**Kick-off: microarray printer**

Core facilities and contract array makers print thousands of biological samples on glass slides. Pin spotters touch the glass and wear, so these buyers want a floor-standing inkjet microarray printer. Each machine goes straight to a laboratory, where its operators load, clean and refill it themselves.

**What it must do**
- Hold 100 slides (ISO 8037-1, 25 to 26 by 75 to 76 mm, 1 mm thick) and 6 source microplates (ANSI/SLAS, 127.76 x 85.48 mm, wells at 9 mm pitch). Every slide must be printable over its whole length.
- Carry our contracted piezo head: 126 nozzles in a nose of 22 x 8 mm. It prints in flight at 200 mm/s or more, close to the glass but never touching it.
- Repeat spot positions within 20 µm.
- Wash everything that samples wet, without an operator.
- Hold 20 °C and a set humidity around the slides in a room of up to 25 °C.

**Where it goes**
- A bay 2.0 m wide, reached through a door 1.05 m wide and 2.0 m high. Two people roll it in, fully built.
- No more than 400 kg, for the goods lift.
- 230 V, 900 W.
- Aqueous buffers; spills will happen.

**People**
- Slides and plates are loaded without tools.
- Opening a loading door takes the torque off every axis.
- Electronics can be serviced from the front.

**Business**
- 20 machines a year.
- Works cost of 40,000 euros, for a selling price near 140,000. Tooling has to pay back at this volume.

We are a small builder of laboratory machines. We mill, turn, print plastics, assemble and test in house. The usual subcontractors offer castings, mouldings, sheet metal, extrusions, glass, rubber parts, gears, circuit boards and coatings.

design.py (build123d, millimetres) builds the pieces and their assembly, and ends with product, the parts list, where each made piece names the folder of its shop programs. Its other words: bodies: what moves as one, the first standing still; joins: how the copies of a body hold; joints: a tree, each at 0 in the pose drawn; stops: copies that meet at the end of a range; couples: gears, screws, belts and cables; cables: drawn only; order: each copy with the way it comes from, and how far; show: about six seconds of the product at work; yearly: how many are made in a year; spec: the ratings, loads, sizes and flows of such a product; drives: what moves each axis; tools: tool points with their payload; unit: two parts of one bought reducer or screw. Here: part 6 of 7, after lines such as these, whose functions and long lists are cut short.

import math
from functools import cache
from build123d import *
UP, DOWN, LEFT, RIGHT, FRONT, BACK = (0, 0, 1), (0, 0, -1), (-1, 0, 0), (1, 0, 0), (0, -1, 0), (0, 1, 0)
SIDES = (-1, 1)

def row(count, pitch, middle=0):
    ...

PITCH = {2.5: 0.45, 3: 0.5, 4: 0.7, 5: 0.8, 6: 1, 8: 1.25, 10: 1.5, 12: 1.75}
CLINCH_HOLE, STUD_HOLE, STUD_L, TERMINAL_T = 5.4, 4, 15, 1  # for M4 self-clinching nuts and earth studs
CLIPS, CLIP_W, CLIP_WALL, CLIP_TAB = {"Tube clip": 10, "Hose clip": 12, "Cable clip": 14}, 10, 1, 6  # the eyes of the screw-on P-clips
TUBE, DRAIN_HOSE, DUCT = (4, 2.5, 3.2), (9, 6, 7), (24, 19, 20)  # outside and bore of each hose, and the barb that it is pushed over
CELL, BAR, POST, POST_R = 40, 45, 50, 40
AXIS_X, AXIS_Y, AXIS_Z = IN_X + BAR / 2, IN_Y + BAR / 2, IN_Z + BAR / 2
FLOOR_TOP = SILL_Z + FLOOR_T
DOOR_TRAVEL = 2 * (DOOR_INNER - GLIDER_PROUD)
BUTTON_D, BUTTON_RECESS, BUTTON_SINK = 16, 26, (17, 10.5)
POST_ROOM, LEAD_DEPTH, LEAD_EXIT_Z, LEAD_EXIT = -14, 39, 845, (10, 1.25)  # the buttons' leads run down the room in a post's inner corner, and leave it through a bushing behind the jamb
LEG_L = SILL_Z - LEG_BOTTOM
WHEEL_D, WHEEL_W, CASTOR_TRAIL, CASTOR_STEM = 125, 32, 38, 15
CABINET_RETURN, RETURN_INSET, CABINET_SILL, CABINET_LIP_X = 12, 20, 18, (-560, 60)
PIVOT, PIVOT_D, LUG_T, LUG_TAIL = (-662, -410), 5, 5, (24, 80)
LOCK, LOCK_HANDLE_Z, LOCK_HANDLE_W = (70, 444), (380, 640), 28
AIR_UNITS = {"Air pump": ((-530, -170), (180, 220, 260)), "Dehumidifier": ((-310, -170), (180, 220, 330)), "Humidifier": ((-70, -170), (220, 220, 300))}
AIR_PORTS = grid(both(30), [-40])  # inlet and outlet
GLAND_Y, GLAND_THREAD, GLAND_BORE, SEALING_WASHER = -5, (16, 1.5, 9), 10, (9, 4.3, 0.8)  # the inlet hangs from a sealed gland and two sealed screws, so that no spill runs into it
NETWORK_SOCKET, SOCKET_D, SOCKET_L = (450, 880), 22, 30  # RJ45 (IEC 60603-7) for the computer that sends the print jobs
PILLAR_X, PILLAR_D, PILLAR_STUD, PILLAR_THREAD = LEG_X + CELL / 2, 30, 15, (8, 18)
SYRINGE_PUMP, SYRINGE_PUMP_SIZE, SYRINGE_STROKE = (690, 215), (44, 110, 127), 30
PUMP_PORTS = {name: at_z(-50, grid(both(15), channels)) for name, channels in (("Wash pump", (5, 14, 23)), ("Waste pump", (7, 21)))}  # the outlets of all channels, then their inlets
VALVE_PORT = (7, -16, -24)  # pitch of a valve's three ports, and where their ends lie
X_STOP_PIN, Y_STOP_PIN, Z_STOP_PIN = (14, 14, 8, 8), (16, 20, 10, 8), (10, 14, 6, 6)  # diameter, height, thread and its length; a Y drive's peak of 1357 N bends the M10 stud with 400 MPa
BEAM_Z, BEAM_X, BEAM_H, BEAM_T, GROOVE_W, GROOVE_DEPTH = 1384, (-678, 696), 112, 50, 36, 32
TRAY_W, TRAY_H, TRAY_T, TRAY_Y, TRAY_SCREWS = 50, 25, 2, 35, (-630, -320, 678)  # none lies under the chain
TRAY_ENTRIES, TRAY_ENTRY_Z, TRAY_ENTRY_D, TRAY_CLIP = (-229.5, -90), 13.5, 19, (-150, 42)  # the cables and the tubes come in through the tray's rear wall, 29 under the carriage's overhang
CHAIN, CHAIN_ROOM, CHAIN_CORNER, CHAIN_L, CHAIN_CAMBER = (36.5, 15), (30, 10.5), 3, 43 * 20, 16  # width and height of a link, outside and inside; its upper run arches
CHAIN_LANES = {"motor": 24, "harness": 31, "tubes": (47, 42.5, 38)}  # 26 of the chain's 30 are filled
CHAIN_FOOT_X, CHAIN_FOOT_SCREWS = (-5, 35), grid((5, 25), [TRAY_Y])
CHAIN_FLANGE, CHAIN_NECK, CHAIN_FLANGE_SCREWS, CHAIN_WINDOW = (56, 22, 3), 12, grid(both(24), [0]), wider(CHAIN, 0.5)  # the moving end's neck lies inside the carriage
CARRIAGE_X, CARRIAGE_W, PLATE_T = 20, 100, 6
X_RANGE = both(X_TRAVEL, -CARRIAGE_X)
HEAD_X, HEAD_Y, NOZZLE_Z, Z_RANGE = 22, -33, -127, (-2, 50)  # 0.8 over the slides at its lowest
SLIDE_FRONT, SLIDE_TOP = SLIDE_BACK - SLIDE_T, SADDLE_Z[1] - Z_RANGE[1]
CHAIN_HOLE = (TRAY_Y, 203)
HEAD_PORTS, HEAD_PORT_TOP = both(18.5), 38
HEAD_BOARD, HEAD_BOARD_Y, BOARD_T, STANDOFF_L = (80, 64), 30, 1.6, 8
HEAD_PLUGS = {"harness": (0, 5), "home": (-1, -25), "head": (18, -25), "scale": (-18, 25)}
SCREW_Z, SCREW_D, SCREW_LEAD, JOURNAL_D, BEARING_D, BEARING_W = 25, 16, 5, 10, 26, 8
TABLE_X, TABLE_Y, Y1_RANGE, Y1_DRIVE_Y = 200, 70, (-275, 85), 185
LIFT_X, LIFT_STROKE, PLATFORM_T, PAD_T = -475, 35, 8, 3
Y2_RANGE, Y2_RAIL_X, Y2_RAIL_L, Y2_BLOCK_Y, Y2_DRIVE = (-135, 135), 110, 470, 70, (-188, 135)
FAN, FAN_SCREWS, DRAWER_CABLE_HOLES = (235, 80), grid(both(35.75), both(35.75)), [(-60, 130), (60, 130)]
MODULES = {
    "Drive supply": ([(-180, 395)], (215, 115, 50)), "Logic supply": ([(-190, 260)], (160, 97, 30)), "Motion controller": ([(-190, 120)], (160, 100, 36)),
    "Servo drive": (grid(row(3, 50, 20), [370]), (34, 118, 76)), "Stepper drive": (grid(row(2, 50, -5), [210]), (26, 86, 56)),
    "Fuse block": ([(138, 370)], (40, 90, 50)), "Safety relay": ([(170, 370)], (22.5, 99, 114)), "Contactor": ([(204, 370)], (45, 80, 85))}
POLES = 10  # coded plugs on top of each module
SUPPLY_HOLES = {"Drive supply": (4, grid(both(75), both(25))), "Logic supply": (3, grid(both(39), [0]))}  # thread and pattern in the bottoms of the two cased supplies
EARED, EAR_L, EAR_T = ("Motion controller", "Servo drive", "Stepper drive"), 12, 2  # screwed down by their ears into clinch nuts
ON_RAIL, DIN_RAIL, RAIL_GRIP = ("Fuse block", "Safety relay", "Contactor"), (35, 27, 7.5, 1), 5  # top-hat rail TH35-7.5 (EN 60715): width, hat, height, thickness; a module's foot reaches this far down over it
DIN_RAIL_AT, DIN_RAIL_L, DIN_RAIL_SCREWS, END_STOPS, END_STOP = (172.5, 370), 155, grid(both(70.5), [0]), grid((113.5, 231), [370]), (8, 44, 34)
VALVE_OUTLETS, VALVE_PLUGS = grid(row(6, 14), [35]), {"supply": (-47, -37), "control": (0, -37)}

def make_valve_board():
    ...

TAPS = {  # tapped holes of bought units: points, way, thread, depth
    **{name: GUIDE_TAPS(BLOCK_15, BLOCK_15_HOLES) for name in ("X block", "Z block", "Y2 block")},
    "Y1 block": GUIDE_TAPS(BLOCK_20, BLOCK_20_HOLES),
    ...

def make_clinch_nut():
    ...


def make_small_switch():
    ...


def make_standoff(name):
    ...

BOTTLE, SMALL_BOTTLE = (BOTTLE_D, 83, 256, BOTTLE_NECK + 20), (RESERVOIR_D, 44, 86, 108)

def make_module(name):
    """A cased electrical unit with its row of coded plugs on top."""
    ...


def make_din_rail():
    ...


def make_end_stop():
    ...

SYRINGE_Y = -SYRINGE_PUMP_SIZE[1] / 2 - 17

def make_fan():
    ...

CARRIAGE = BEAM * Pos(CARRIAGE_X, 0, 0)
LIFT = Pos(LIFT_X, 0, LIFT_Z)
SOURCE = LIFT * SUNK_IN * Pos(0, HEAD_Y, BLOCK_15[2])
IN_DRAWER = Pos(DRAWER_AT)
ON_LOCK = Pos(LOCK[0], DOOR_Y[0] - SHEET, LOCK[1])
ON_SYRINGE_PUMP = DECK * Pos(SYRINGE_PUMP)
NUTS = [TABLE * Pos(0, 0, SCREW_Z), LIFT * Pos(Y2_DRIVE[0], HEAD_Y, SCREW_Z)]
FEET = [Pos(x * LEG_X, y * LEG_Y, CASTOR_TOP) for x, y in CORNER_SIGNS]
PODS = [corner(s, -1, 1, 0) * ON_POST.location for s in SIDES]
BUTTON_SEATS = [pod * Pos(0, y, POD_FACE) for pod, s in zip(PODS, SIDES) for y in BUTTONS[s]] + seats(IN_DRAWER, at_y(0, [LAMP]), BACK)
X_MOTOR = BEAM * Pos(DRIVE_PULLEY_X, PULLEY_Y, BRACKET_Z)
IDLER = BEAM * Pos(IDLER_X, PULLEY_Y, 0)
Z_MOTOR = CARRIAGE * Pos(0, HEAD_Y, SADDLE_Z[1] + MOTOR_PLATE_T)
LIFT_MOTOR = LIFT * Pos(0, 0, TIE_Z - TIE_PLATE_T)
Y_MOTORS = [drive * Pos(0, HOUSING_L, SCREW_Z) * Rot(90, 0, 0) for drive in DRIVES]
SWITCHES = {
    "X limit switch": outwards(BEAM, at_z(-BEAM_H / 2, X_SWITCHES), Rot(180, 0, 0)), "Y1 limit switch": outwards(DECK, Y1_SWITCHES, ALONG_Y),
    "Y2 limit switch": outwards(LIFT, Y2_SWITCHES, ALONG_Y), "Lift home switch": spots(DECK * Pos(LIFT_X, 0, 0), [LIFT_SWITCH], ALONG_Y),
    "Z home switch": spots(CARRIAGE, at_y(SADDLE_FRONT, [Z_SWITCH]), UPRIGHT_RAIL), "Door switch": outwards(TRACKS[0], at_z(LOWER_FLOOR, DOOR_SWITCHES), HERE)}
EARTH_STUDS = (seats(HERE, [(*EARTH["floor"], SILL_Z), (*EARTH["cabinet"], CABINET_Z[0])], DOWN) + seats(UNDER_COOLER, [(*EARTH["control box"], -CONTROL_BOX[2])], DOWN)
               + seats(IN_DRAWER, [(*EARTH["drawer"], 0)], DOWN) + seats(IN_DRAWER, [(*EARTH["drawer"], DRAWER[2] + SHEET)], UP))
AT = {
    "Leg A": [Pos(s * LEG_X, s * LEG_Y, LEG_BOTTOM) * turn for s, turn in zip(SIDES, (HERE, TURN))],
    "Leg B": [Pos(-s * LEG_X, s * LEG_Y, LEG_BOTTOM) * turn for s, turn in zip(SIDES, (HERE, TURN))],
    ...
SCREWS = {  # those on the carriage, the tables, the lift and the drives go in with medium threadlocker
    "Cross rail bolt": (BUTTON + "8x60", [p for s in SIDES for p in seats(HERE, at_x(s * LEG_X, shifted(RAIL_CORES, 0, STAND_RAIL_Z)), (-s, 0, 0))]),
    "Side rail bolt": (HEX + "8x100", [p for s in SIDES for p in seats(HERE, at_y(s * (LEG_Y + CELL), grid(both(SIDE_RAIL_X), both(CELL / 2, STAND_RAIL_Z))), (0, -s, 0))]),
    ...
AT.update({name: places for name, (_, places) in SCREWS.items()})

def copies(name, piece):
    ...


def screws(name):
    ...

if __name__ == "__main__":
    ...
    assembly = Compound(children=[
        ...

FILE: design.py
        *copies("Lid nut", make_clinch_nut()),  # Lid nut
        *copies("Module nut", make_clinch_nut()),  # Module nut
        *copies("DIN rail", make_din_rail()),  # DIN rail
        *copies("End stop", make_end_stop()),  # End stop
        *copies("Fan", make_fan()),  # Fan
        *copies("Drive supply", make_module("Drive supply")),  # Drive supply
        *copies("Logic supply", make_module("Logic supply")),  # Logic supply
        *copies("Motion controller", make_module("Motion controller")),  # Motion controller
        *copies("Servo drive", make_module("Servo drive")),  # Servo drive
        *copies("Stepper drive", make_module("Stepper drive")),  # Stepper drive
        *copies("Fuse block", make_module("Fuse block")),  # Fuse block
        *copies("Safety relay", make_module("Safety relay")),  # Safety relay
        *copies("Contactor", make_module("Contactor")),  # Contactor
        *copies("Valve board standoff", make_standoff("Valve board standoff")),  # Valve board standoff
        *copies("Valve board", make_valve_board()),  # Valve board
        *copies("X limit switch", make_small_switch()),  # X limit switch
        *copies("Y1 limit switch", make_small_switch()),  # Y1 limit switch
        *copies("Y2 limit switch", make_small_switch()),  # Y2 limit switch
        *copies("Lift home switch", make_small_switch()),  # Lift home switch
        *copies("Z home switch", make_small_switch()),  # Z home switch
        *copies("Door switch", make_small_switch()),  # Door switch
        *screws("Cross rail bolt"),  # Cross rail bolt
        *screws("Side rail bolt"),  # Side rail bolt
        *screws("Foot screw"),  # Foot screw
        *screws("Shelf screw"),  # Shelf screw
        *screws("Leg bolt"),  # Leg bolt
        *screws("Bottom corner screw"),  # Bottom corner screw
        *screws("Top corner screw"),  # Top corner screw
        *screws("Post screw"),  # Post screw
        *screws("Cabinet screw"),  # Cabinet screw
        *screws("Cabinet bolt"),  # Cabinet bolt
        *screws("Lock screw"),  # Lock screw
        *screws("Cam screw"),  # Cam screw
        *screws("Air unit screw"),  # Air unit screw
        *screws("Floor screw"),  # Floor screw
        *screws("Spigot screw"),  # Spigot screw
        *screws("Track screw"),  # Track screw
        *screws("Shoe screw"),  # Shoe screw
        *screws("Retainer screw"),  # Retainer screw
        *screws("Jamb screw"),  # Jamb screw
        *screws("Handle screw"),  # Handle screw
        *screws("Pod screw"),  # Pod screw
        *screws("Cooler screw"),  # Cooler screw
        *screws("Guard screw"),  # Guard screw
        *screws("Control box screw"),  # Control box screw
        *screws("Earth screw"),  # Earth screw
        *screws("Panel screw"),  # Panel screw
        *screws("Pillar bolt"),  # Pillar bolt
        *screws("Deck screw"),  # Deck screw
        *screws("Hanger screw"),  # Hanger screw
        *screws("Under deck screw"),  # Under deck screw
        *screws("Waste pump screw"),  # Waste pump screw
        *screws("Wash pump screw"),  # Wash pump screw
        *screws("Tube clip screw"),  # Tube clip screw
        *screws("Hose clip screw"),  # Hose clip screw
        *screws("Cable clip screw"),  # Cable clip screw
        *screws("Fork screw"),  # Fork screw
        *screws("Valve screw"),  # Valve screw
        *screws("Ring screw"),  # Ring screw
        *screws("Syringe pump screw"),  # Syringe pump screw
        *screws("Upright screw"),  # Upright screw
        *screws("Holder screw"),  # Holder screw
        *screws("Beam screw"),  # Beam screw
        *screws("Cover screw"),  # Cover screw
        *screws("Chain tray screw"),  # Chain tray screw
        *screws("Chain foot screw"),  # Chain foot screw
        *screws("Chain flange screw"),  # Chain flange screw
        *screws("Lifter plate screw"),  # Lifter plate screw
        *screws("X rail screw"),  # X rail screw
        *screws("Bracket screw"),  # Bracket screw
        *screws("X motor screw"),  # X motor screw
        *screws("Pulley set screw"),  # Pulley set screw
        *screws("Shaft end screw"),  # Shaft end screw
        *screws("Top plate screw"),  # Top plate screw
        *screws("Tension screw"),  # Tension screw
        *screws("Saddle screw"),  # Saddle screw
        *screws("Clamp screw"),  # Clamp screw
        *screws("Read head screw"),  # Read head screw
        *screws("Cheek screw"),  # Cheek screw
        *screws("Motor plate screw"),  # Motor plate screw
        *screws("Face screw"),  # Face screw
        *screws("Face edge screw"),  # Face edge screw
        *screws("Hood screw"),  # Hood screw
        *screws("Z motor screw"),  # Z motor screw
        *screws("Z nut screw"),  # Z nut screw
        *screws("Nut block screw"),  # Nut block screw
        *screws("Z rail screw"),  # Z rail screw
        *screws("Mount screw"),  # Mount screw
        *screws("Head screw"),  # Head screw
        *screws("Head board screw"),  # Head board screw
        *screws("Cap screw"),  # Cap screw
        *screws("Y motor screw"),  # Y motor screw
        *screws("Ball nut screw"),  # Ball nut screw
        *screws("Housing screw"),  # Housing screw
        *screws("End block screw"),  # End block screw
        *screws("Y1 rail screw"),  # Y1 rail screw
        *screws("Spacer screw"),  # Spacer screw
        *screws("Table screw"),  # Table screw
        *screws("Comb screw"),  # Comb screw
        *screws("Bushing screw"),  # Bushing screw
        *screws("Lift nut screw"),  # Lift nut screw
        *screws("Platform screw"),  # Platform screw
        *screws("Tie plate screw"),  # Tie plate screw
        *screws("Lift motor screw"),  # Lift motor screw
        *screws("Cage screw"),  # Cage screw
        *screws("Y2 rail screw"),  # Y2 rail screw
        *screws("Source table screw"),  # Source table screw
        *screws("Arm screw"),  # Arm screw
        *screws("Module screw"),  # Module screw
        *screws("DIN rail screw"),  # DIN rail screw
        *screws("Drive supply screw"),  # Drive supply screw
        *screws("Logic supply screw"),  # Logic supply screw
        *screws("Valve board screw"),  # Valve board screw
        *screws("Fan screw"),  # Fan screw
        *screws("Latch screw"),  # Latch screw
        *screws("Lid screw"),  # Lid screw
        *screws("Inner runner screw"),  # Inner runner screw
        *screws("Outer runner screw"),  # Outer runner screw
        *screws("X limit switch screw"),  # X limit switch screw
        *screws("Y1 limit switch screw"),  # Y1 limit switch screw
        *screws("Y2 limit switch screw"),  # Y2 limit switch screw
        *screws("Lift home switch screw"),  # Lift home switch screw
        *screws("Z home switch screw"),  # Z home switch screw
        *screws("Door switch screw"),  # Door switch screw
    ])


# ---------------------------------------------------------------- the product


def every(*names):
    return [f"{name}-{k + 1}" for name in names for k in range(len(AT[name]))]


def some(name, *numbers):
    return [f"{name}-{k}" for k in numbers]


def share(part, *names, of=2):
    """The copies that belong to one of several like assemblies, counted from 0."""
    return [copy for name in names for copy in every(name)[part * len(AT[name]) // of:(part + 1) * len(AT[name]) // of]]


def place_of(copy):
    name, _, number = copy.rpartition("-")
    return AT[name][int(number) - 1]


def point(place, local=(0, 0, 0)):
    return [round(v, 3) for v in (place * Pos(local)).position]


def axis_of(place):
    return [round(v, 4) + 0 for v in place.z_axis.direction]


def named(what):
    return what if isinstance(what, list) else every(what) if what in AT else [what]


def put(what, way=UP, travel=60):
    return [{"put": named(what), "from": list(way), "travel": travel}]


def by_way(what, *moves):
    """The moves lead from its place outward."""
    return [{"put": named(what), "path": [list(move) for move in moves]}]


def first(what):
    return [{"put": named(what)}]


def along_axis(what, travel=None):
    """Screws, nuts and pins come along their own axes; those that point the same way share a step."""
    ways = {}
    for copy in named(what):
        ways.setdefault(tuple(axis_of(place_of(copy))), []).append(copy)
    length = travel or float(SCREWS[named(what)[0].rpartition("-")[0]][0].rpartition("x")[2]) + 5
    return [step for way, names in ways.items() for step in put(names, way, length)]


def fitted(what, way, fasteners, travel=60):
    return put(what, way, travel) + along_axis(fasteners)


def group(name, *steps):
    return [{"group": name, "steps": [step for part in steps for step in part]}]


def thread(male, d, pitch, start, way, depth):
    return {"male": male, "d": d, "pitch": pitch, "from": list(start), "to": [round(a + depth * b, 3) for a, b in zip(start, way)]}


ALU, PROFILE, ALU_SHEET, STEEL, STAINLESS = "aluminium 6061-T6", "aluminium 6063-T6", "aluminium 5052-H32", "steel DC01", "stainless steel 304"
SILVER, WHITE, BLACK, GREY = "aluminium", "#f2f2f0 paint", "#1c1c1e paint", "#55575a paint"
MADE = [  # material, finish, pieces
    (PROFILE, SILVER, ["Leg A", "Leg B", "Side rail", "Cross rail", "Front bar", "Rear bar", "Bottom side bar", "Top side bar", "Left front post", "Right front post", "Rear post", "Lower track", "Upper track", "Jamb",
                       "Deck beam", "Deck side beam", "Chain tray"]),
    (ALU, SILVER, ["Shelf", "Bottle ring", "Corner block", "Pillar", "Hanger", "Ring post", "Upright", "Test holder", "Beam", "Motor bracket", "Idler bracket", "Bearing plate", "Idler plate", "Saddle", "Belt pad", "Belt clamp", "Cheek",
                   "Front plate", "Motor plate", "Z slide", "Z nut block", "Head mount", "Bearing cap", "Nut housing", "Table spacer", "Slide table", "Slide tray", "Comb bar", "Tie plate", "Cage post", "Source table", "Plate carrier"]),
    (ALU, BLACK, ["Deck", "Foot plate", "Reservoir ring", "Drive housing", "End block", "Nut arm", "Platform"]),
    (ALU, GREY, ["Lifter plate"]),
    (ALU_SHEET, SILVER, ["Floor", "Hood", "Cage plate", "Control box", "Cable fork"]),
    (ALU_SHEET, WHITE, ["Left panel", "Drawer", "Drawer lid"]),
    (ALU_SHEET, BLACK, ["Pump cover", "Valve bracket"]),
    (STEEL, "#e6e6e3 paint", ["Cabinet shell", "Cabinet top", "Cabinet door", "Lock strip"]),
    ("mild steel S235", "#e6e6e3 paint", ["Door lug"]),
    (STAINLESS, "stainless steel", ["Cover strip", "Sleeve", "Pulley sleeve", "End washer", "Lower manifold plate", "Upper manifold plate", *(f"Capillary {letter}" for letter in "ABCDEF")]),
    ("stainless steel 303", "stainless steel", ["Manifold post", "Cone", "Idler axle"]),
    ("hardened shaft steel", "chrome", ["Lift rod"]),
    ("acrylic", "clear", ["Roof", "Right panel"]),
    ("acrylic", "#f6f6f6 plastic", ["Rear panel"]),
    ("ASA", "#f2f2f0 plastic", ["Button pod", "Stop pod"]),
    ("acetal (POM)", "#d8d8d8 plastic", ["Wash station", "Spring comb"]),
    ("silicone", "white rubber", ["Wiper", "Seat pad", "Face seal"]),  # 30 Shore A
    ("FR4", "green plastic", ["Head board", "Valve board"]),
]
STANDARD = {"Pivot pin": "ISO2338 5x10", "Pivot washer": "NYLON M5", "Handle washer": "NYLON M6", "Door bumper": "FOOT 10x3", "Tray pin": "ISO2338 6x12", "Tray slot pin": "ISO2338 8x14",
            "Earth stud": f"STUD M4x{STUD_L}", "Earth nut": "ISO10511 M4", "Lid nut": "CLINCH M4", "Module nut": "CLINCH M4", "Inlet gland": "GLAND M16", "Sealing washer": "NYLON M4",
            "Upright dowel": "ISO2338 6x24", "Carrier pin": "ISO2338 6x12", "Lift pad": "FOOT 20x3",
            **{f"{where} bearing {part}": "BEARING 6000" for where in ("End", "Pulley") for part in ("inner", "outer")}, **{name: spec for name, (spec, _) in SCREWS.items()}}
DARK, PALE, BRIGHT, MILKY = "#202022 plastic", "#dcdcda plastic", "stainless steel", "#f7f7f5 plastic"
UNITS = {  # what is sold: its parts, each with finish and grams
    "braked swivel castor 125 mm, 200 kg, polyurethane tread, stem M12x15": {"Castor mount": (BLACK, 180), "Castor fork": (BLACK, 840), "Castor wheel": ("#2b2b30 rubber", 370)},
    "heavy-duty laboratory bottle 4 l": {"Bottle": (MILKY, 480)}, "bottle closure 83B with two tube ports and a hose port": {"Bottle cap": (PALE, 90)},
    "laboratory bottle 250 ml": {"Reservoir": (MILKY, 40)}, "bottle closure 44 with two tube ports": {"Reservoir cap": (MILKY, 15)},
    "lock handle with cylinder": {"Lock handle": (PALE, 130), "Lock barrel": ("chrome", 35)}, "lock cam 18 mm": {"Lock cam": ("zinc steel", 7)},
    "air pump with HEPA filter 230 V 60 W": {"Air pump": (PALE, 3200)}, "Peltier dehumidifier with vessel 230 V 70 W": {"Dehumidifier": (PALE, 2800)},
    "ultrasonic humidifier with tank 230 V 30 W": {"Humidifier": ("#b8d0e0 plastic", 2200)},
    "rubber grommet 50 for 1.5 mm sheet": {"Sheet grommet": ("black rubber", 12)}, "rubber grommet 50 for 3 mm sheet": {"Floor grommet": ("black rubber", 13)},
    "oblong rubber grommet 37 x 15.5 for 6 mm plate": {"Cheek grommet": ("black rubber", 5)}, "nylon snap bushing 25 for 5 mm plate": {"Panel grommet": (DARK, 1.5)},
    "nylon snap bushing 25 for 1.5 mm sheet": {"Box grommet": (DARK, 1)}, "spacer tube 8 x 4.5 x 60": {"Box spacer": (SILVER, 6)},
    "nylon snap bushing 19 for 2 mm sheet": {"Tray bushing": (DARK, 0.8)}, "nylon snap bushing 10 for 2.2 mm sheet": {"Post bushing": (DARK, 0.3)},
    "flanged hose spigot for 19 bore": {"Duct spigot": (PALE, 7)}, "optical leak sensor 24 V": {"Leak sensor": (DARK, 14)},
    "snap-in split cable gland 50 with strain-relieving inserts": {"Loom gland": (DARK, 25)}, **{f"nylon P-clip {d}": {name: (DARK, d / 8)} for name, d in CLIPS.items()},
    f"energy chain 15 x 36.5, {CHAIN_L} long, with end brackets and strain relief": {"Chain foot": (DARK, 8), "Chain flange": (DARK, 10)},
    "RJ45 panel feed-through M22": {"Network socket": (DARK, 18)}, "nylon lock nut M22x1.5": {"Socket nut": (DARK, 2)},
    "crimp ring terminal M4 with toothed washer": {"Earth terminal": ("zinc steel", 0.3)}, "coded magnet for the door switch, self-adhesive": {"Door magnet": (DARK, 6)},
    "mains inlet C14 230 V 10 A with switch, fuse and filter": {"Mains inlet": (DARK, 280)}, "diaphragm vacuum pump 24 V 15 W": {"Vacuum pump": (GREY, 750)},
    "toughened glass pane 505 x 766 x 6, drilled": {"Door pane": ("clear", 5800)}, "toughened glass pane 484 x 766 x 6": {"Middle pane": ("clear", 5560)},
    "corner shoe for 6 mm glass, with screw tab": {"Pane shoe": (DARK, 6)}, "clip-on polycarbonate edge seal for 6 mm glass, with 21 mm fin, cut to length": {"Door seal": ("clear", 58)},
    "clip-on glider for 6 mm sliding panes": {"Glider": (DARK, 6)}, "cranked pull handle 185 mm": {"Door handle": ("chrome", 280)},
    "push button switch 16 mm, red, 24 V": {"Halt switch": ("chrome", 10), "Halt button": ("#e8705a plastic", 1)},
    "push button switch 16 mm, green, 24 V": {"Start switch": ("chrome", 10), "Start button": ("#10b0a0 plastic", 1)},
    "emergency stop button 16 mm, two channels, 24 V": {"Emergency stop": (PALE, 18), "Stop mushroom": ("#c81820 plastic", 8)},
    "LED panel lamp 16 mm, red, 24 V": {"Power lamp": ("#901820 plastic", 8)}, "knurled ring nut M16x1": {"Ring nut": (DARK, 2)},
    "wall-mounted enclosure cooler 230 V 350 W with fans, probe and cut-out": {"Cooler": ("#fafafa paint", 19000)}, "wire fan guard 120": {"Fan guard": ("#808284 paint", 40)},
    "panel controller for temperature or humidity 230 V, with clips": {"Climate controller": (DARK, 130)}, "junction box with terminals": {"Junction box": (DARK, 220)},
    "humidity sensor 24 V": {"Humidity sensor": (MILKY, 30)}, "two-channel peristaltic pump 24 V 10 W, 100 ml/min each": {"Waste pump": (GREY, 300)},
    "three-channel peristaltic pump 24 V 12 W, 100 ml/min each": {"Wash pump": (GREY, 320)},
    "solenoid valve 3/2, PTFE, 24 V 3 W": {"Solenoid valve": (DARK, 70)}, "digital pressure sensor and switch 24 V": {"Pressure switch": (MILKY, 45)},
    "capsule filter 5 um with clip": {"Line filter": (MILKY, 15)}, "vacuum reservoir with liquid trap 1.2 l and self-acting drain": {"Vacuum trap": ("#2a2a30 paint", 650)},
    "syringe pump 24 V 20 W: stepper with encoder, lead screw, selector valve, 500 ul syringe": {"Syringe pump": ("#3a3a3c paint", 800), "Syringe barrel": ("clear", 12), "Syringe plunger": (BRIGHT, 20)},
    "glass microscope slide 25 x 75": {"Glass slide": ("#cfe6ee glass", 4.7), "Test slide": ("#cfe6ee glass", 4.7)}, "microplate, 96 wells": {"Microplate": ("#eef0fa plastic", 55)},
    "profile rail MGN15 x 1310": {"X rail": (BRIGHT, 1390)}, "profile rail MGN15 x 160": {"Z rail": (BRIGHT, 170)}, "profile rail MGN15 x 470": {"Y2 rail": (BRIGHT, 500)},
    "profile rail EGR20 x 640": {"Y1 rail": ("blackened steel", 1330)}, "guide block EGH20CA with wipers": {"Y1 block": ("blackened steel", 240)},
    "guide block MGN15C with wipers": {name: (BRIGHT, 59) for name in ("X block", "Z block", "Y2 block")},
    "stop pin M6, steel 8.8, with polyurethane buffer sleeve of 90 Shore A": {"Z stop pin": (DARK, 5)},
    "stop pin M8, steel 8.8, with polyurethane buffer sleeve of 90 Shore A": {"X stop pin": (DARK, 10)},
    "stop pin M10, steel 8.8, with polyurethane buffer sleeve": {name: (DARK, 24) for name in ("Y1 stop pin", "Y2 stop pin")},
    "self-adhesive optical encoder scale 20 um": {"Scale tape": ("brass", 22)}, "optical linear encoder read head 0.5 um, 5 V": {"Read head": (DARK, 11)},
    "servo gear motor 48 V 1.8 N m: flat brushless motor 0.4 N m with encoder, size 23 planetary gearbox 5:1, long keyed shaft 10 g6 with collar and M4 centre hole": {"X motor": (BLACK, 1350), "X motor shaft": ("steel", 60)},
    "size 23 servo motor 48 V 0.4 N m with encoder": {"Y motor": (BLACK, 1030), "Y motor shaft": ("steel", 13)},
    "size 17 stepper motor 0.4 N m 1.7 A with encoder and Tr8x2 lead screw": {"Z motor": (BLACK, 350), "Z lead screw": (BRIGHT, 46), "Z nut": ("brass", 12)},
    "size 23 stepper motor 0.6 N m with encoder and Tr10x2 lead screw": {"Lift motor": (BLACK, 520), "Lift lead screw": (BRIGHT, 140), "Lift nut": ("brass", 70)},
    "timing pulley AT5, 20 teeth, bore 10 with keyway": {"Drive pulley": (SILVER, 55)}, "parallel key DIN 6885 A 3 x 3 x 20": {"Shaft key": ("steel", 1.4)},
    "idler pulley AT5, 20 teeth, on two ball bearings": {"Idler pulley": (SILVER, 50), "Idler hub": ("steel", 60)},
    "toothed belt AT5 x 20, polyurethane with steel cords": {"Belt": ("#f4f4ee rubber", 200)},
    "piezo inkjet print head, 126 nozzles, 35 V": {"Print head": ("#b06a30 plastic", 16)}, "hose barb M5 for 2.5 bore": {"Vacuum barb": ("brass", 2), "Wash barb": (MILKY, 0.3)},
    "hose barb M8 for 6 bore": {"Drain barb": (MILKY, 1)}, "blanking plug M5 with seal": {"Gallery plug": (MILKY, 0.2)},
    "silicone O-ring 36 x 1.5, 40 Shore A": {"Dock ring": ("#b04030 rubber", 0.25)}, "silicone O-ring 17 x 1, 40 Shore A": {"Nose ring": ("#b04030 rubber", 0.05)},
    "hexagon standoff M3x8, male and female": {"Head board standoff": ("brass", 2)}, "hexagon standoff M3x12": {"Valve board standoff": ("brass", 2)},
    "matched pair of angular contact ball bearings 7000, 10 x 26 x 16": {"Fixed bearing inner": ("steel", 14), "Fixed bearing outer": ("steel", 26)},
    "precision lock nut M10x0.75 with locking set screw": {"Lock nut": ("blackened steel", 9)},
    "bellows coupling 8 to 8 with clamp hubs": {"Coupling": (SILVER, 30)},
    "ball screw SFU1605 x 606, preloaded": {"Y1 ball screw": (BRIGHT, 830), "Y1 ball nut": ("steel", 190)},
    "ball screw SFU1605 x 431, preloaded": {"Y2 ball screw": (BRIGHT, 580), "Y2 ball nut": ("steel", 190)},
    "flanged ball bushing LMFP16L": {"Ball bushing": ("steel", 170)}, "clamp collar 16": {"Lift collar": ("blackened steel", 60)},
    "telescopic drawer runner 420 with lock": {"Inner runner": ("zinc steel", 300), "Outer runner": (GREY, 560)}, "toggle latch": {"Lid latch": (GREY, 12)}, "fan 80 mm 24 V 2 W": {"Fan": (DARK, 80)},
    "power supply 230 V to 48 V 10 A": {"Drive supply": (SILVER, 1000)}, "power supply 230 V to 24 V 6 A": {"Logic supply": (SILVER, 480)},
    "six-axis motion controller 24 V 8 W with firing output": {"Motion controller": ("#304a78 paint", 450)},
    "servo drive 48 V 8 A peak, with two-channel safe torque off, dynamic brake and 24 V logic input": {"Servo drive": (BLACK, 280)},
    "closed-loop stepper drive 48 V 3 A, with two-channel safe torque off and 24 V logic input": {"Stepper drive": (BLACK, 150)},
    "two-channel safety relay 24 V with four outputs, for 35 mm rail": {"Safety relay": ("#e8c020 plastic", 190)}, "contactor, coil 24 V, 20 A, for 35 mm rail": {"Contactor": (PALE, 320)},
    f"top-hat rail TH35-7.5, {DIN_RAIL_L} long": {"DIN rail": ("zinc steel", 57)}, "snap-on end stop for 35 mm rail": {"End stop": (GREY, 8)},
    "fused distribution block 58 V for 35 mm rail: three 7.5 A and two 4 A fuses": {"Fuse block": (PALE, 150)},
    "inductive proximity switch 24 V, flush, factor 1 on all metals, range 3 mm": {name: (DARK, 6) for name in SWITCHES if name != "Door switch"}, "coded magnetic door switch 24 V": {"Door switch": ("#c02020 plastic", 8)},
}
SOLD_AS = {"glass": ("Door pane", "Middle pane", "Glass slide", "Test slide", "Syringe barrel"), "rubber EPDM": ("Sheet grommet", "Floor grommet", "Cheek grommet"), "PP": ("Bottle", "Bottle cap", "Reservoir", "Reservoir cap"), "PS": ("Microplate",), "TPU": ("Belt",),
           "silicone": ("Dock ring", "Nose ring")}
THREADS = {
    **{name: [thread(False, m, PITCH[m], p, way, depth) for points, way, m, depth in taps for p in points] for name, taps in TAPS.items()},
    "Castor mount": [thread(True, 12, PITCH[12], (0, 0, 0), UP, CASTOR_STEM)], "Vacuum trap": [thread(True, 8, PITCH[8], (0, 0, 0), UP, 12)],
    **{f"{axis} stop pin": [thread(True, m, PITCH[m], (0, 0, 0), DOWN, stud)] for axes, (_, _, m, stud) in ((("X",), X_STOP_PIN), (("Y1", "Y2"), Y_STOP_PIN), (("Z",), Z_STOP_PIN)) for axis in axes},
    "Network socket": [thread(True, SOCKET_D, 1.5, (0, 0, 0), DOWN, SOCKET_L)], "Socket nut": [thread(False, SOCKET_D, 1.5, (0, 0, 0), UP, 5)],
    **{name: [thread(True, m, PITCH[m], (0, 0, 0), DOWN, length)] for name, m, length in (("Vacuum barb", 5, 5), ("Wash barb", 5, 5), ("Drain barb", 8, 8), ("Gallery plug", 5, 4))},
    **{name: [thread(True, BUTTON_D, 1, (0, 0, 0), DOWN, 14)] for name in ("Halt switch", "Start switch", "Emergency stop", "Power lamp")},
    "Lock nut": [thread(False, JOURNAL_D, 0.75, (0, 0, 0), UP, 8)],
    "Ring nut": [thread(False, BUTTON_D, 1, (0, 0, 0), UP, 4)],
    **{name: [thread(True, JOURNAL_D, 0.75, (0, 0, 33), DOWN, 11)] for name in ("Y1 ball screw", "Y2 ball screw")},
    "Bottle": [thread(True, BOTTLE[1], 6, (0, 0, BOTTLE[3]), DOWN, 30)], "Bottle cap": [thread(False, BOTTLE[1], 6, (0, 0, 0), DOWN, 30)],
    "Reservoir": [thread(True, SMALL_BOTTLE[1], 3, (0, 0, SMALL_BOTTLE[3]), DOWN, 14)], "Reservoir cap": [thread(False, SMALL_BOTTLE[1], 3, (0, 0, 0), DOWN, 14)],
    "Pillar": [thread(True, 8, PITCH[8], (0, 0, -PILLAR_STUD), UP, PILLAR_STUD - 3)],
    **{name: [thread(False, 8, PITCH[8], (hand * CELL / 2, -CELL / 2, LEG_L), DOWN, PILLAR_STUD)] for name, hand in (("Leg A", -1), ("Leg B", 1))},
}
THREADS["Head board standoff"].append(thread(True, 3, PITCH[3], (0, 0, 0), DOWN, 6))
THREADS["Mains inlet"].append(thread(False, *GLAND_THREAD[:2], (0, GLAND_Y, 0), DOWN, GLAND_THREAD[2]))

pieces = {name: {"folder": name.lower().replace(" ", "_"), "material": material, "finish": finish} for material, finish, names in MADE for name in names}
pieces.update({name: {"bought": spec} for name, spec in STANDARD.items()})
pieces.update({name: {"bought": sold, "finish": finish, "grams": grams} for sold, parts in UNITS.items() for name, (finish, grams) in parts.items()})
for material, names in SOLD_AS.items():
    for name in names:
        pieces[name]["material"] = material
for name, threads in THREADS.items():
    pieces[name]["threads"] = threads
for name in ("Glass slide", "Test slide", "Microplate"):
    pieces[name]["prop"] = True
pieces["Spring comb"]["flexible"] = True

CORNER_NAMES = ("front left", "rear left", "front right", "rear right")
CAPILLARIES = [f"Capillary {letter}" for letter in "ABCDEF"]
MANIFOLD_PIECES = ["Lower manifold plate", "Upper manifold plate", "Manifold post", "Cone", "Face seal", *CAPILLARIES]
SCREW_TURNING = ["Fixed bearing inner", "End bearing inner", "Sleeve", "Lock nut", "Coupling", "Y motor shaft"]
SCREW_STANDING = ["Drive housing", "Bearing cap", "Cap screw", "Fixed bearing outer", "End bearing outer", "End block", "End block screw", "Housing screw", "Y motor", "Y motor screw"]
bodies = {
    "frame": ["Deck-1"],
    "carriage": every("X block", "Saddle", "Saddle screw", "Belt pad", "Belt clamp", "Clamp screw", "Read head", "Read head screw", "Cheek", "Cheek grommet", "Cheek screw", "Chain flange", "Chain flange screw", "Hood", "Hood screw", "Front plate", "Face screw",
                      "Face edge screw", "Z block", "Motor plate", "Motor plate screw", "Z motor", "Z motor screw", "Z stop pin", "Z home switch", "Z home switch screw", "Head board", "Head board standoff", "Head board screw"),
    "x pulley": every("X motor shaft", "Shaft key", "Drive pulley", "Pulley set screw", "Pulley sleeve", "Pulley bearing inner", "End washer", "Shaft end screw"), "x idler": every("Idler pulley"),
    "head": every("Z slide", "Z rail", "Z rail screw", "Z nut block", "Nut block screw", "Z nut", "Z nut screw", "Head mount", "Mount screw", "Print head", "Head screw", "Vacuum barb", "Dock ring", "Nose ring"),
    "z screw": every("Z lead screw"),
    "slide table": every("Y1 block", "Table spacer", "Spacer screw", "Slide table", "Table screw", "Nut housing", "Y1 ball nut", "Tray pin", "Tray slot pin", "Slide tray", "Spring comb", "Comb bar", "Comb screw", "Glass slide") + share(0, "Ball nut screw"),
    "y1 screw": every("Y1 ball screw") + share(0, *SCREW_TURNING),
    "lift": every("Platform", "Platform screw", "Lift rod", "Lift collar", "Lift pad", "Tie plate", "Tie plate screw", "Lift motor", "Lift motor screw", "Cage post", "Cage plate", "Cage screw",
                  "Y2 rail", "Y2 rail screw", "Y2 stop pin", "Y2 limit switch", "Y2 limit switch screw") + share(1, *SCREW_STANDING),
    "lift screw": every("Lift lead screw"),
    "source table": every("Y2 block", "Source table", "Source table screw", "Nut arm", "Arm screw", "Y2 ball nut", "Carrier pin", "Plate carrier", "Microplate", "Wash station", "Wiper", "Seat pad", "Wash barb", "Drain barb", "Gallery plug", *MANIFOLD_PIECES)
    + share(1, "Ball nut screw", "Holder screw"),
    "y2 screw": every("Y2 ball screw") + share(1, *SCREW_TURNING),
    "plunger": every("Syringe plunger"),
    **{f"{side} door": share(k, "Door pane", "Door handle", "Handle washer", "Handle screw", "Door magnet", "Door seal", "Glider") for k, side in enumerate(("left", "right"))},
    "cabinet door": every("Cabinet door", "Lock strip", "Lock handle", "Lock screw"), "lock": every("Lock barrel", "Lock cam", "Cam screw"),
    **{f"{where} {part}": some(f"Castor {part}", k + 1) for k, where in enumerate(CORNER_NAMES) for part in ("fork", "wheel")},
}

def joint(name, kind, on, moves, at, axis, span=None, **more):
    return {"name": name, "type": kind, "on": on, "moves": moves, "at": at, "axis": list(axis), **({"range": list(span)} if span else {}), **more}


CABINET_SWING = 187
joints = [
    joint("x", "slide", "frame", "carriage", point(CARRIAGE), RIGHT, X_RANGE),
    joint("x pulley", "hinge", "frame", "x pulley", point(X_MOTOR), UP), joint("x idler", "hinge", "frame", "x idler", point(IDLER), UP),
    joint("z", "slide", "carriage", "head", point(CARRIAGE, (0, SLIDE_FRONT, 0)), UP, Z_RANGE), joint("z screw", "hinge", "carriage", "z screw", point(Z_MOTOR), UP),
    joint("y1", "slide", "frame", "slide table", point(NUTS[0]), BACK, Y1_RANGE), joint("y1 screw", "hinge", "frame", "y1 screw", point(Y_MOTORS[0]), BACK),
    joint("lift", "slide", "frame", "lift", point(LIFT), UP, (0, LIFT_STROKE)), joint("lift screw", "hinge", "lift", "lift screw", point(LIFT_MOTOR), UP),
    joint("y2", "slide", "lift", "source table", point(SOURCE), BACK, Y2_RANGE), joint("y2 screw", "hinge", "lift", "y2 screw", point(Y_MOTORS[1]), BACK),
    joint("syringe", "slide", "frame", "plunger", point(ON_SYRINGE_PUMP, (0, SYRINGE_Y, 40)), DOWN, (0, SYRINGE_STROKE)),
    joint("left door", "slide", "frame", "left door", point(AT["Door pane"][0]), RIGHT, (0, DOOR_TRAVEL)),
    joint("right door", "slide", "frame", "right door", point(AT["Door pane"][1]), LEFT, (0, DOOR_TRAVEL)),
    joint("cabinet door", "hinge", "frame", "cabinet door", [*PIVOT, LOCK[1]], DOWN, (0, CABINET_SWING), after={"lock": 90}),
    joint("lock", "hinge", "cabinet door", "lock", point(ON_LOCK), BACK),
    *(joint(f"{where} swivel", "hinge", "frame", f"{where} fork", point(foot), UP) for where, foot in zip(CORNER_NAMES, FEET)),
    *(joint(f"{where} wheel", "hinge", f"{where} fork", f"{where} wheel", point(wheel), axis_of(wheel)) for where, wheel in zip(CORNER_NAMES, AT["Castor wheel"])),
]


def joined(how, names, onto):
    """Each copy to its share of the others, in order."""
    names, onto = named(names), named(onto)
    return [[copy, onto[k * len(onto) // len(names)], how] for k, copy in enumerate(names)]


joins = [
    ["Cabinet top-1", "Cabinet shell-1", "weld"], ["Door lug-1", "Cabinet shell-1", "weld"], ["Door lug-2", "Cabinet top-1", "weld"],  # TIG, before the powder coat
    *joined("press", "Pivot pin", "Door lug"), *joined("press", "Upright dowel", "Upright"), *joined("press", every("Tray pin", "Tray slot pin"), "Slide table"), *joined("press", "Carrier pin", "Source table"),
    *joined("press", every("Lid nut", "Module nut"), "Drawer"), *joined("press", every("Wiper", "Seat pad"), "Wash station"), *joined("press", "Dock ring", "Head mount"),
    *([stud, sheet, "press"] for stud, sheet in zip(every("Earth stud"), every("Floor", "Cabinet shell", "Control box", "Drawer", "Drawer lid"))),
    *joined("glue", "Cone", "Upper manifold plate"), *joined("glue", "Manifold post", "Lower manifold plate"), *joined("glue", "Manifold post", "Upper manifold plate"),  # epoxy
    *joined("press", "End bearing inner", every("Y1 ball screw", "Y2 ball screw")),
    *(j for name in CAPILLARIES for side in ("Lower", "Upper") for j in joined("glue", name, f"{side} manifold plate")),
    *joined("glue", "Face seal", "Upper manifold plate"), *joined("glue", "Scale tape", "Beam"), *joined("glue", "Lift pad", "Platform"), *joined("glue", "Door magnet", "Door pane"),
    *joined("clamp", "Coupling", "Y motor shaft"), *joined("clamp", "Coupling", every("Y1 ball screw", "Y2 ball screw")), *joined("clamp", "Lift collar", some("Lift rod", 1, 4)),
    *joined("clamp", "Glider", "Door pane"), *joined("clamp", "Door seal", "Door pane"), *joined("glue", "Pane shoe", "Middle pane"), *joined("glue", "Door bumper", "Jamb"),
    *joined("snap", "Climate controller", "Control box"),
    *joined("snap", "Floor grommet", "Floor"), *joined("snap", "Cheek grommet", "Cheek-1"), *joined("snap", "Panel grommet", "Left panel"), *joined("snap", "Box grommet", "Control box"),
    *joined("snap", "Sheet grommet", "Cabinet top"), *joined("snap", "Loom gland", "Drawer"),
    *joined("snap", "Tray bushing", "Chain tray"), *joined("snap", "Post bushing", every("Left front post", "Right front post")), *joined("snap", every(*ON_RAIL, "End stop"), "DIN rail"),
    *joined("rests", "Glass slide", "Slide tray"),  # a finger of the comb also holds each one against the front wall
    *joined("rests", "Slide tray", "Slide table"), *joined("rests", "Test slide", "Test holder"), *joined("rests", "Plate carrier", "Source table"),
    *joined("rests", "Microplate", "Plate carrier"), *joined("rests", "Bottle", "Shelf"), *joined("rests", "Reservoir", "Deck"),
    *([manifold_plate, pad, "rests"] for pad, manifold_plate, _ in joined("rests", "Seat pad", "Lower manifold plate")),  # until the head picks it up
]


def ball_screw_drive(k, holder):
    one = lambda *names: share(k, *names)
    return group(f"y{k + 1} drive", first(every(f"Y{k + 1} ball screw", f"Y{k + 1} ball nut")), fitted(holder, BACK, one("Ball nut screw"), 300), put(one("Bearing cap"), BACK),
                 put(one("Fixed bearing inner", "Fixed bearing outer"), BACK), fitted(one("Drive housing"), BACK, one("Cap screw")), put(one("Sleeve"), BACK, 70), put(one("Lock nut"), BACK),
                 put(one("Coupling"), BACK), fitted(one("Y motor", "Y motor shaft"), BACK, one("Y motor screw")),
                 put(one("End bearing inner", "End bearing outer"), FRONT, 20), put(one("End block"), FRONT, 30))


def guides(axis, drive):
    """Rails, blocks, stops, switches and the ball screw drive of one Y axis."""
    return (fitted(f"{axis} rail", UP, f"{axis} rail screw") + put(every(f"{axis} block")[1::2], BACK, 240) + put(every(f"{axis} block")[::2], FRONT, 380) + along_axis(f"{axis} stop pin", 10)
            + fitted(f"{axis} limit switch", UP, f"{axis} limit switch screw") + fitted(f"@{axis.lower()} drive", UP, share(drive, "Housing screw"), 80) + along_axis(share(drive, "End block screw")))


def manifold(k):
    return group(f"manifold {k + 1}", first(share(k, "Lower manifold plate")), put(share(k, "Manifold post"), UP, 10), *(put(share(k, name), UP, 25) for name in CAPILLARIES),
                 put(share(k, "Upper manifold plate"), UP, 10), put(share(k, "Cone"), UP, 10), put(share(k, "Face seal"), UP, 10))


def glazed(name, pane, feet, *more):
    return group(name, first(pane), *(put(copy, [-v for v in axis_of(place_of(copy))], 40) for copy in feet), *more)


def buttons(k, *names):
    return put(every(*names), axis_of(BUTTON_SEATS[k]), 30) + put(some("Ring nut", k + 1), [-v for v in axis_of(BUTTON_SEATS[k])], 30)


def earth_stud(k):
    way = axis_of(EARTH_STUDS[k - 1])
    return put(some("Earth stud", k), [-v for v in way], 20) + put(some("Earth terminal", k), way, 20) + put(some("Earth nut", k), way, 20)


def earth_screw(k, *moves):
    return by_way(some("Earth terminal", len(EARTH_STUDS) + k), *moves) + by_way(some("Earth screw", k), *moves)


def outward(name, axis, travel=60):
    return [step for copy in named(name) for step in put(copy, [math.copysign(abs(a), p) for a, p in zip(axis, point(place_of(copy)))], travel)]


order = [
    # stand
    *first("Cross rail"), *outward("Side rail", RIGHT), *along_axis("Cross rail bolt"), *outward(every("Leg A", "Leg B"), BACK), *along_axis("Side rail bolt"),
    *fitted("Foot plate", DOWN, "Foot screw"), *(step for k in range(4) for step in put(share(k, "Castor mount", "Castor fork", "Castor wheel", of=4), DOWN, 15)),
    *put("Shelf", DOWN), *fitted("Bottle ring", UP, "Shelf screw"), *put("Bottle", UP, 100), *put("Bottle cap"),
    *outward("Bottom side bar", RIGHT), *along_axis("Leg bolt"),
    # air cabinet
    *group("cabinet", first("Cabinet shell"), put("Cabinet top", UP, 500), put("Door lug-1", DOWN), put("Door lug-2", UP), along_axis("Sheet grommet", 10), earth_stud(2)),
    *fitted("@cabinet", FRONT, share(1, "Cabinet screw"), 400), *along_axis("Cabinet bolt"), *by_way(every(*AIR_UNITS), (0, 0, CABINET_SILL + 5), (0, -400, 0)), *along_axis("Air unit screw"),
    *group("cabinet door", first("Cabinet door"), put("Lock strip", FRONT), fitted(every("Lock handle", "Lock barrel"), FRONT, "Lock screw"), fitted("Lock cam", BACK, "Cam screw")),
    *by_way("@cabinet door", (-12, 0, 0), (0, -80, 0)), *put("Pivot washer", LEFT, 30), *put("Pivot pin-1", DOWN, 15), *put("Pivot pin-2", UP, 15),
    # bottom frame and floor
    *put("Front bar-1", FRONT), *put("Rear bar-1", BACK), *fitted(share(0, "Corner block"), DOWN, "Bottom corner screw"), *along_axis(share(0, "Cabinet screw")),
    *group("floor", first("Floor"), put("Floor grommet", UP, 10), earth_stud(1), put(every("Vacuum pump", "Leak sensor")), put("Sealing washer", UP, 10), fitted("Mains inlet", DOWN, "Floor screw"), along_axis("Inlet gland", 15)),
    *put("@floor", UP, 130), *put("Pillar", UP, 30),
    # deck, with all that is screwed from below
    *group("pump cover", first("Pump cover"), fitted("Waste pump", BACK, "Waste pump screw")),
    *group("valves", first("Valve bracket"), fitted(every("Solenoid valve", "Pressure switch", "Line filter"), FRONT, "Valve screw")),
    *(step for k in range(2) for step in group(f"upright {k + 1}", first(share(k, "Upright")), put(share(k, "Upright dowel"), DOWN, 20))),
    *group("deck", first("Deck"), put("Deck beam", DOWN), fitted("Deck side beam", DOWN, "Deck screw"), put("@upright 1"), fitted("@upright 2", UP, "Upright screw"),
           fitted(every("Syringe pump", "Syringe barrel", "Syringe plunger"), UP, "Syringe pump screw"), fitted("Hanger", DOWN, "Hanger screw"),
           put("Ball bushing", DOWN), put("Lift rod", UP, 200), put("Lift pad", UP, 10), fitted("Platform", UP, "Platform screw"), along_axis("Bushing screw"), put("Lift collar", DOWN, 90),
           fitted("Tie plate", DOWN, "Tie plate screw"), fitted(every("Lift motor", "Lift lead screw", "Lift nut"), DOWN, "Lift motor screw", 180), by_way("Lift nut screw", (0, 0, -100), (0, -450, 0)),
           put("Cage post", DOWN), fitted("Cage plate", DOWN, "Cage screw"), put("@pump cover", DOWN), put("@valves", DOWN), by_way("Under deck screw", (0, 0, -100), (0, 550, 0)),
           by_way("Wash pump", (0, 100, 0), (0, 0, -300)), along_axis("Wash pump screw"),
           fitted("Hose clip", DOWN, "Hose clip screw"), fitted(some("Cable clip", 1, 2), RIGHT, some("Cable clip screw", 1, 2)), fitted("Duct spigot", DOWN, "Spigot screw"),
           put("Vacuum trap", DOWN, 20), earth_screw(1, (0, 0, -100), (0, 150, 0))),
    *fitted("@deck", UP, "Pillar bolt", 350), *fitted("Lift home switch", UP, "Lift home switch screw"),
    # Y axes
    *ball_screw_drive(0, "Nut housing"), *guides("Y1", 0), *fitted("Cable fork", UP, "Fork screw"),
    *fitted("Table spacer", UP, "Spacer screw"), *fitted("Slide table", UP, "Table screw"), *along_axis(every("Tray pin", "Tray slot pin"), 15),
    *ball_screw_drive(1, "Nut arm"), *guides("Y2", 1), *by_way("Source table", (7, 0, 0), (0, -50, 0), (0, 0, 80)), *along_axis("Source table screw"), *along_axis("Arm screw"), *along_axis("Carrier pin", 15),
    *group("wash station", first("Wash station"), along_axis(every("Wash barb", "Drain barb", "Gallery plug"), 12), put(every("Wiper", "Seat pad"), UP, 15)), *put("@wash station"), *fitted("Test holder", UP, "Holder screw"),
    *put("Ring post"), *fitted("Reservoir ring", UP, "Ring screw"), *put("Reservoir", UP, 100), *put("Reservoir cap"),
    # trays, plates and manifolds
    *(step for k in range(4) for step in group(f"tray {k + 1}", first(share(k, "Slide tray", of=4)), put(share(k, "Spring comb", of=4), BACK, 5),
                                              fitted(share(k, "Comb bar", of=4), BACK, share(k, "Comb screw", of=4), 5), put(share(k, "Glass slide", of=4), UP, 5))
      + put(f"@tray {k + 1}", UP, 20)),
    *put("Plate carrier", UP, 20), *put("Microplate", UP, 20), *put("Test slide", UP, 5), *manifold(0), *put("@manifold 1", UP, 25), *manifold(1), *put("@manifold 2", UP, 25),
    # bridge
    *group("beam", first("Beam"), fitted("X rail", FRONT, "X rail screw"), put(share(0, "X block"), LEFT, 700), put(share(1, "X block"), RIGHT, 700), along_axis("X stop pin", 10), put("Scale tape", DOWN, 15),
           fitted("Cover strip", UP, "Cover screw"), fitted("Chain tray", UP, "Chain tray screw"), fitted("Lifter plate", DOWN, "Lifter plate screw"), fitted("X limit switch", DOWN, "X limit switch screw"),
           put("Tray bushing", BACK, 10), fitted("Cable clip-3", UP, "Cable clip screw-3"), fitted("Tube clip", BACK, "Tube clip screw"), put("Motor bracket", LEFT), fitted("Idler bracket", RIGHT, "Bracket screw"),
           fitted(every("X motor", "X motor shaft"), DOWN, "X motor screw", 90), put("Shaft key", BACK, 10), fitted("Drive pulley", UP, "Pulley set screw", 70), put("Pulley sleeve", UP, 30),
           put(every("Bearing plate", "Idler plate")), fitted(every("Pulley bearing inner", "Pulley bearing outer"), UP, "Top plate screw", 15), fitted("End washer", UP, "Shaft end screw", 10),
           put(every("Idler pulley", "Idler hub"), RIGHT), fitted("Idler axle", UP, "Tension screw", 90)),
    *fitted("@beam", FRONT, "Beam screw", 400),
    # carriage
    *group("saddle", first("Saddle"), fitted("Cheek", FRONT, "Cheek screw"), outward("Cheek grommet", RIGHT, 15), fitted("Read head", BACK, "Read head screw"), along_axis("Z stop pin", 10), fitted("Z home switch", FRONT, "Z home switch screw")),
    *by_way("Belt clamp", (110, 0, 0), (0, -60, 0)), {"put": ["Belt-1"], "in_place": "threaded"}, *put("Belt pad", FRONT), *fitted("@saddle", FRONT, "Saddle screw", 160), *along_axis("Clamp screw"),
    *group("z unit", first("Motor plate"), fitted(every("Z motor", "Z lead screw", "Z nut"), UP, "Z motor screw", 120), fitted("Z nut block", DOWN, "Z nut screw"), fitted("Z slide", FRONT, "Nut block screw"),
           fitted("Z rail", FRONT, "Z rail screw"), put("Z block-2", DOWN, 170), put("Z block-1", DOWN, 110), fitted("Head mount", DOWN, "Mount screw"), put("Nose ring", UP, 5), fitted("Print head", UP, "Head screw", 15),
           put("Dock ring", DOWN, 5), along_axis("Vacuum barb", 10), along_axis("Head board standoff", 10), fitted("Head board", UP, "Head board screw")),
    *fitted("@z unit", FRONT, "Motor plate screw", 160), *fitted("Front plate", FRONT, "Face screw"), *along_axis("Face edge screw"), *fitted("Hood", UP, "Hood screw", 130),
    *fitted("Chain foot", UP, "Chain foot screw", 30), *by_way("Chain flange", (CHAIN_NECK + 5, 0, 0), (0, 0, 60)), *along_axis("Chain flange screw"),
    # electronics
    *group("lid", first("Drawer lid"), earth_stud(5)),
    *group("drawer", first("Drawer"), earth_stud(4), along_axis(every("Lid nut", "Module nut"), 10), put("Loom gland", BACK, 15), fitted("Fan", FRONT, "Fan screw"),
           fitted(every(*SUPPLY_HOLES), UP, every("Drive supply screw", "Logic supply screw"), 200), fitted(every(*EARED), UP, "Module screw", 200),
           fitted("DIN rail", UP, "DIN rail screw", 200), *(put(name, UP, 200) for name in (*ON_RAIL, "End stop")),
           put("Valve board standoff"), fitted("Valve board", UP, "Valve board screw"), buttons(3, "Power lamp"),
           put(share(0, "Inner runner", "Outer runner"), LEFT), fitted(share(1, "Inner runner", "Outer runner"), RIGHT, "Inner runner screw"), fitted("Lid latch", FRONT, "Latch screw"),
           by_way("@lid", (0, 5, 0), (0, 0, 60)), along_axis("Lid screw")),
    *put("@drawer", FRONT, 550), *(step for k in range(4) for step in by_way(share(k, "Outer runner screw", of=4), (45 * SIDES[k // 2], 0, 0), (0, (-200, 420)[k % 2], 0))),
    # enclosure
    *put(every("Left front post", "Right front post", "Rear post")), *along_axis(share(0, "Post screw"), 400), *put("Post bushing", BACK, 10), *fitted("Lower track", FRONT, share(0, "Track screw")),
    *fitted("Door switch", UP, "Door switch screw", 20), *fitted("Jamb", FRONT, "Jamb screw"), *put(share(0, "Door bumper"), RIGHT, 15), *put(share(1, "Door bumper"), LEFT, 15),
    *put(every("Left panel", "Right panel", "Rear panel"), UP, 820), *along_axis("Network socket", 40), *by_way("Socket nut", (0, -40, 0), (100, 0, 0), (0, -850, 0)),
    *put("Cooler", LEFT), *along_axis(every("Cooler screw")[1::2], 700), *by_way(every("Cooler screw")[::2], (30, 0, 0), (0, 0, -180), (100, 0, 0), (0, -800, 0)), *fitted("Fan guard", RIGHT, "Guard screw", 20),
    *earth_screw(2, (65, 0, 0), (0, -500, 0)), *by_way("Junction box", (65, 0, 0), (0, -450, 0)), *fitted("Humidity sensor", FRONT, "Panel screw"),
    *put("Panel grommet", RIGHT, 15),
    *group("control box", first("Control box"), earth_stud(3), put("Box grommet", RIGHT, 10), put("Climate controller", FRONT, 70), put("Box spacer")), *fitted("@control box", DOWN, "Control box screw"),
    *group("button pod", first("Button pod"), buttons(0, "Halt switch", "Halt button"), buttons(1, "Start switch", "Start button")), *put("@button pod", axis_of(PODS[0]), 30),
    *group("stop pod", first("Stop pod"), buttons(2, "Emergency stop", "Stop mushroom")), *fitted("@stop pod", axis_of(PODS[1]), "Pod screw", 30),
    *glazed("middle pane", "Middle pane", every("Pane shoe")), *fitted("@middle pane", UP, "Shoe screw", 800),
    *(step for k in range(2) for step in glazed(f"door {k + 1}", share(k, "Door pane"), share(k, "Glider"), put(share(k, "Door seal"), (RIGHT, LEFT)[k], 15),
                                                 put(share(k, "Door handle"), FRONT), put(share(k, "Handle washer"), BACK), along_axis(share(k, "Handle screw")), put(share(k, "Door magnet"), BACK))
      + put(f"@door {k + 1}", UP, 800)),
    *group("top frame", first("Roof"), put("Front bar-2", FRONT), put("Rear bar-2", BACK), outward("Top side bar", RIGHT), fitted(share(1, "Corner block"), UP, "Top corner screw"),
           fitted("Upper track", DOWN, share(1, "Track screw")), along_axis("Retainer screw")),
    *fitted("@top frame", UP, share(1, "Post screw")),
]

STOPS = [
    ("x", X_RANGE, ["X block-1", "X stop pin-1"], ["X block-3", "X stop pin-3"]), ("z", Z_RANGE, ["Z nut block-1", "Z stop pin-1"], ["Z slide-1", "Motor plate-1"]),
    ("y1", Y1_RANGE, ["Nut housing-1", "Y1 stop pin-1"], ["Nut housing-1", "Y1 stop pin-2"]), ("y2", Y2_RANGE, ["Nut arm-1", "Y2 stop pin-1"], ["Nut arm-1", "Y2 stop pin-2"]),
    ("lift", (0, LIFT_STROKE), ["Lift pad-1", "Deck-1"], ["Lift collar-1", "Ball bushing-1"]),
]


def cable(d, finish, *corners):
    """A run through corners (x, y, z), each bent to four diameters where its legs allow, or through a (place, direction). A body's name holds for those after it."""
    body, marks, through = "frame", [], []
    for item in corners:
        if isinstance(item, str):
            body = item
        else:
            marks.append((body, *map(Vector, item)) if len(item) == 2 else (body, Vector(item), None))
    for k, (on, place, way) in enumerate(marks):
        if way:
            through.append((on, place, way))
            continue
        for step in (s for s in SIDES if 0 <= k + s < len(marks)):
            leg = marks[k + step][1] - place
            reach = 0 if k in (0, len(marks) - 1) else min(4 * d, leg.length * (0.9 if k + step in (0, len(marks) - 1) else 0.47))
            through.append((on, place + leg.normalized() * reach, leg * step))
    return {"d": d, "finish": finish, "through": [[on, [round(v, 1) for v in place], [round(v, 3) + 0 for v in way.normalized()]] for on, place, way in through]}


def terminal(name, k, pole):
    """One of the plugs on top of a module in the drawer."""
    size = MODULES[name][1]
    return tuple(point(AT[name][k], (0, row(POLES, (size[1] - 16) / POLES)[pole], size[2])))


def on_board(name, place):
    return tuple(point(AT[name][0], (*place, BOARD_T + 6)))


def from_drawer(start, port, across, high, lane, *rest):
    """Up from a terminal, out through the left (0) or right (1) gland, and along a lane behind the drawer."""
    x, _, z = point(IN_DRAWER, (DRAWER_CABLE_HOLES[port][0] + across, 0, DRAWER_CABLE_HOLES[port][1] + high))
    ahead = rest[0] if not isinstance(rest[0], str) else rest[1]
    return (start, (*start[:2], z), (x, 75, z), (x, lane, z), (ahead[0], lane, z), *rest)


def jumper(d, finish, start, end, height):
    return cable(d, finish, start, (*start[:2], height), (*end[:2], height), end)


def down_the_post(side, height, off, *rest):
    """Along the floor behind the pillar, through the bushing, up inside the post and out to a button."""
    along = lambda depth: tuple(point(PODS[side > 0], (0, height, depth)))
    x, inside = side * (AXIS_X + POST_ROOM) + off, along(-2 - height / 7)
    return (*rest, (x, -280, FLOOR_TOP + 2), (x, -330, FLOOR_TOP + 2), (x, -370, LEAD_EXIT_Z), (x, -407, LEAD_EXIT_Z), (x, -407, 900), (*inside[:2], 1380), inside, along(30))


def from_drive_to_drive(finish, start, drives, pole, height):
    """Into each drive at one plug, and on from the next plug to the following drive."""
    starts = [start] + [terminal(name, n, pole + 1) for name, n in drives]
    return [jumper(3, finish, a, terminal(name, n, pole), max(height, a[2] + 22)) for a, (name, n) in zip(starts, drives)]


def valve_port(valve, port, drop=22):
    """A tube's way down from one of the three valves; port -1 is open at rest, 0 common, 1 open when switched."""
    x, y, z = point(AT["Solenoid valve"][valve], (port * VALVE_PORT[0], *VALVE_PORT[1:]))
    return (x, y, z), (x, y, z - drop)


def air_port(name, k):
    return tuple(point(AT[name][0], (*AIR_PORTS[k], AIR_UNITS[name][1][2])))


POWER, SIGNAL, BLUE_TUBE, RED_TUBE, CLEAR_TUBE, EARTH_WIRE, SAFE_WIRE = "black rubber", "#3a3a3e rubber", "#2868c8 plastic", "#d83030 plastic", "#e8ecf0 plastic", "#88b020 rubber", "#e8a020 rubber"
CONTROL = [terminal("Motion controller", 0, pole) for pole in range(POLES)]
SAFETY = [terminal("Safety relay", 0, pole) for pole in range(POLES)]
AXIS_DRIVES = [("Servo drive", n) for n in range(3)] + [("Stepper drive", n) for n in range(2)]
OUTLETS = [on_board("Valve board", place) for place in VALVE_OUTLETS]
PLUG = {name: on_board(board_name, place) for board_name, plugs in (("Valve board", VALVE_PLUGS), ("Head board", HEAD_PLUGS)) for name, place in plugs.items()}
LOWER_RUN, UPPER_RUN = BEAM_Z + BEAM_H / 2 + TRAY_T + CHAIN[1] / 2, BEAM_Z + CHAIN_HOLE[1]
LOOP_R, CHAIN_END, ENTRY_Z = (UPPER_RUN - LOWER_RUN) / 2, CARRIAGE_X + CARRIAGE_W / 2 + CHAIN_FLANGE[2], BEAM_Z + BEAM_H / 2 + TRAY_ENTRY_Z
LOOP_X = (CHAIN_L - math.pi * LOOP_R + CHAIN_FOOT_X[1] + CHAIN_END) / 2  # at the right stop 10 of the upper run are left and the loop is 5 off the panel; at the left stop 28 of the lower run
HEAD_PORT = [tuple(point(AT["Print head"][0], (x, 0, HEAD_PORT_TOP))) for x in HEAD_PORTS]
TUBE_D, Y2_PLUGS = TUBE[0], [point(switch, (17, 0, 3)) for switch in AT["Y2 limit switch"]]


def along_the_chain(y, start=CHAIN_FOOT_X[0]):
    """From the fixed end on the tray, over the loop, to the moving end on the right cheek."""
    return (((start, y, LOWER_RUN), RIGHT), ((LOOP_X, y, LOWER_RUN), RIGHT), ((LOOP_X + LOOP_R, y, LOWER_RUN + LOOP_R), UP), ((LOOP_X - LOOP_R / 2, y, UPPER_RUN + CHAIN_CAMBER), LEFT),
            "carriage", ((CHAIN_END, y, UPPER_RUN), LEFT))


def up_the_upright(off, y):
    """Through a window of the deck and both clips on the left upright, through the tray's rear wall and the clip on its floor, and into the chain."""
    x, z = TRAY_ENTRIES[0], ENTRY_Z + off
    return ((-203, 164 + off, 1050), (-203, 164 + off, 1170), (x, 164 + off, 1215), (x, 164 + off, 1290), (x, 106 + off, 1345), (x, 106 + off, z), (x, y, z),
            ((TRAY_CLIP[0] - CLIP_W, y, LOWER_RUN + 0.5), RIGHT), *along_the_chain(y))


def behind_the_beam(k):
    """The head's three tubes: over the right upright, through the clips to beyond the chain's fixed end, through the tray's rear wall and into the chain."""
    (u, v), y, x, z = ((2.2, -1.3), (0, 2.6), (-2.2, -1.3))[k], CHAIN_LANES["tubes"][k], TRAY_ENTRIES[1], ENTRY_Z + TUBE_D * (1 - k)
    down, out = 596 - 5 * k, 96 - 5 * k
    return ((down, 78, 1462 + 4 * k), (down, 78, 1418 + v), (560, 56 + u, 1418 + v), (-25, 56 + u, 1418 + v), (x, out, 1418 + v), (x, out, z), (x, 38, z), ((x + 55, y, LOWER_RUN), RIGHT), *along_the_chain(y))


def down_the_carriage(k, x, y):
    """From the chain under the cables, forward under the hood, and down through the motor plate's slot, in which it slides with the head."""
    lane, z = CHAIN_LANES["tubes"][k], 1550 + 5 * k
    return (45, lane, UPPER_RUN), (45, lane, z), (x, y, z), (x, y, 1470), "head"


def pump_port(name, k):
    """A tube's way down from a port of the wash or the waste pump."""
    x, y, z = point(AT[name][0], PUMP_PORTS[name][k])
    return (x, y, z), (x, y, z - 24 + 5 * (k % (len(PUMP_PORTS[name]) // 2)))
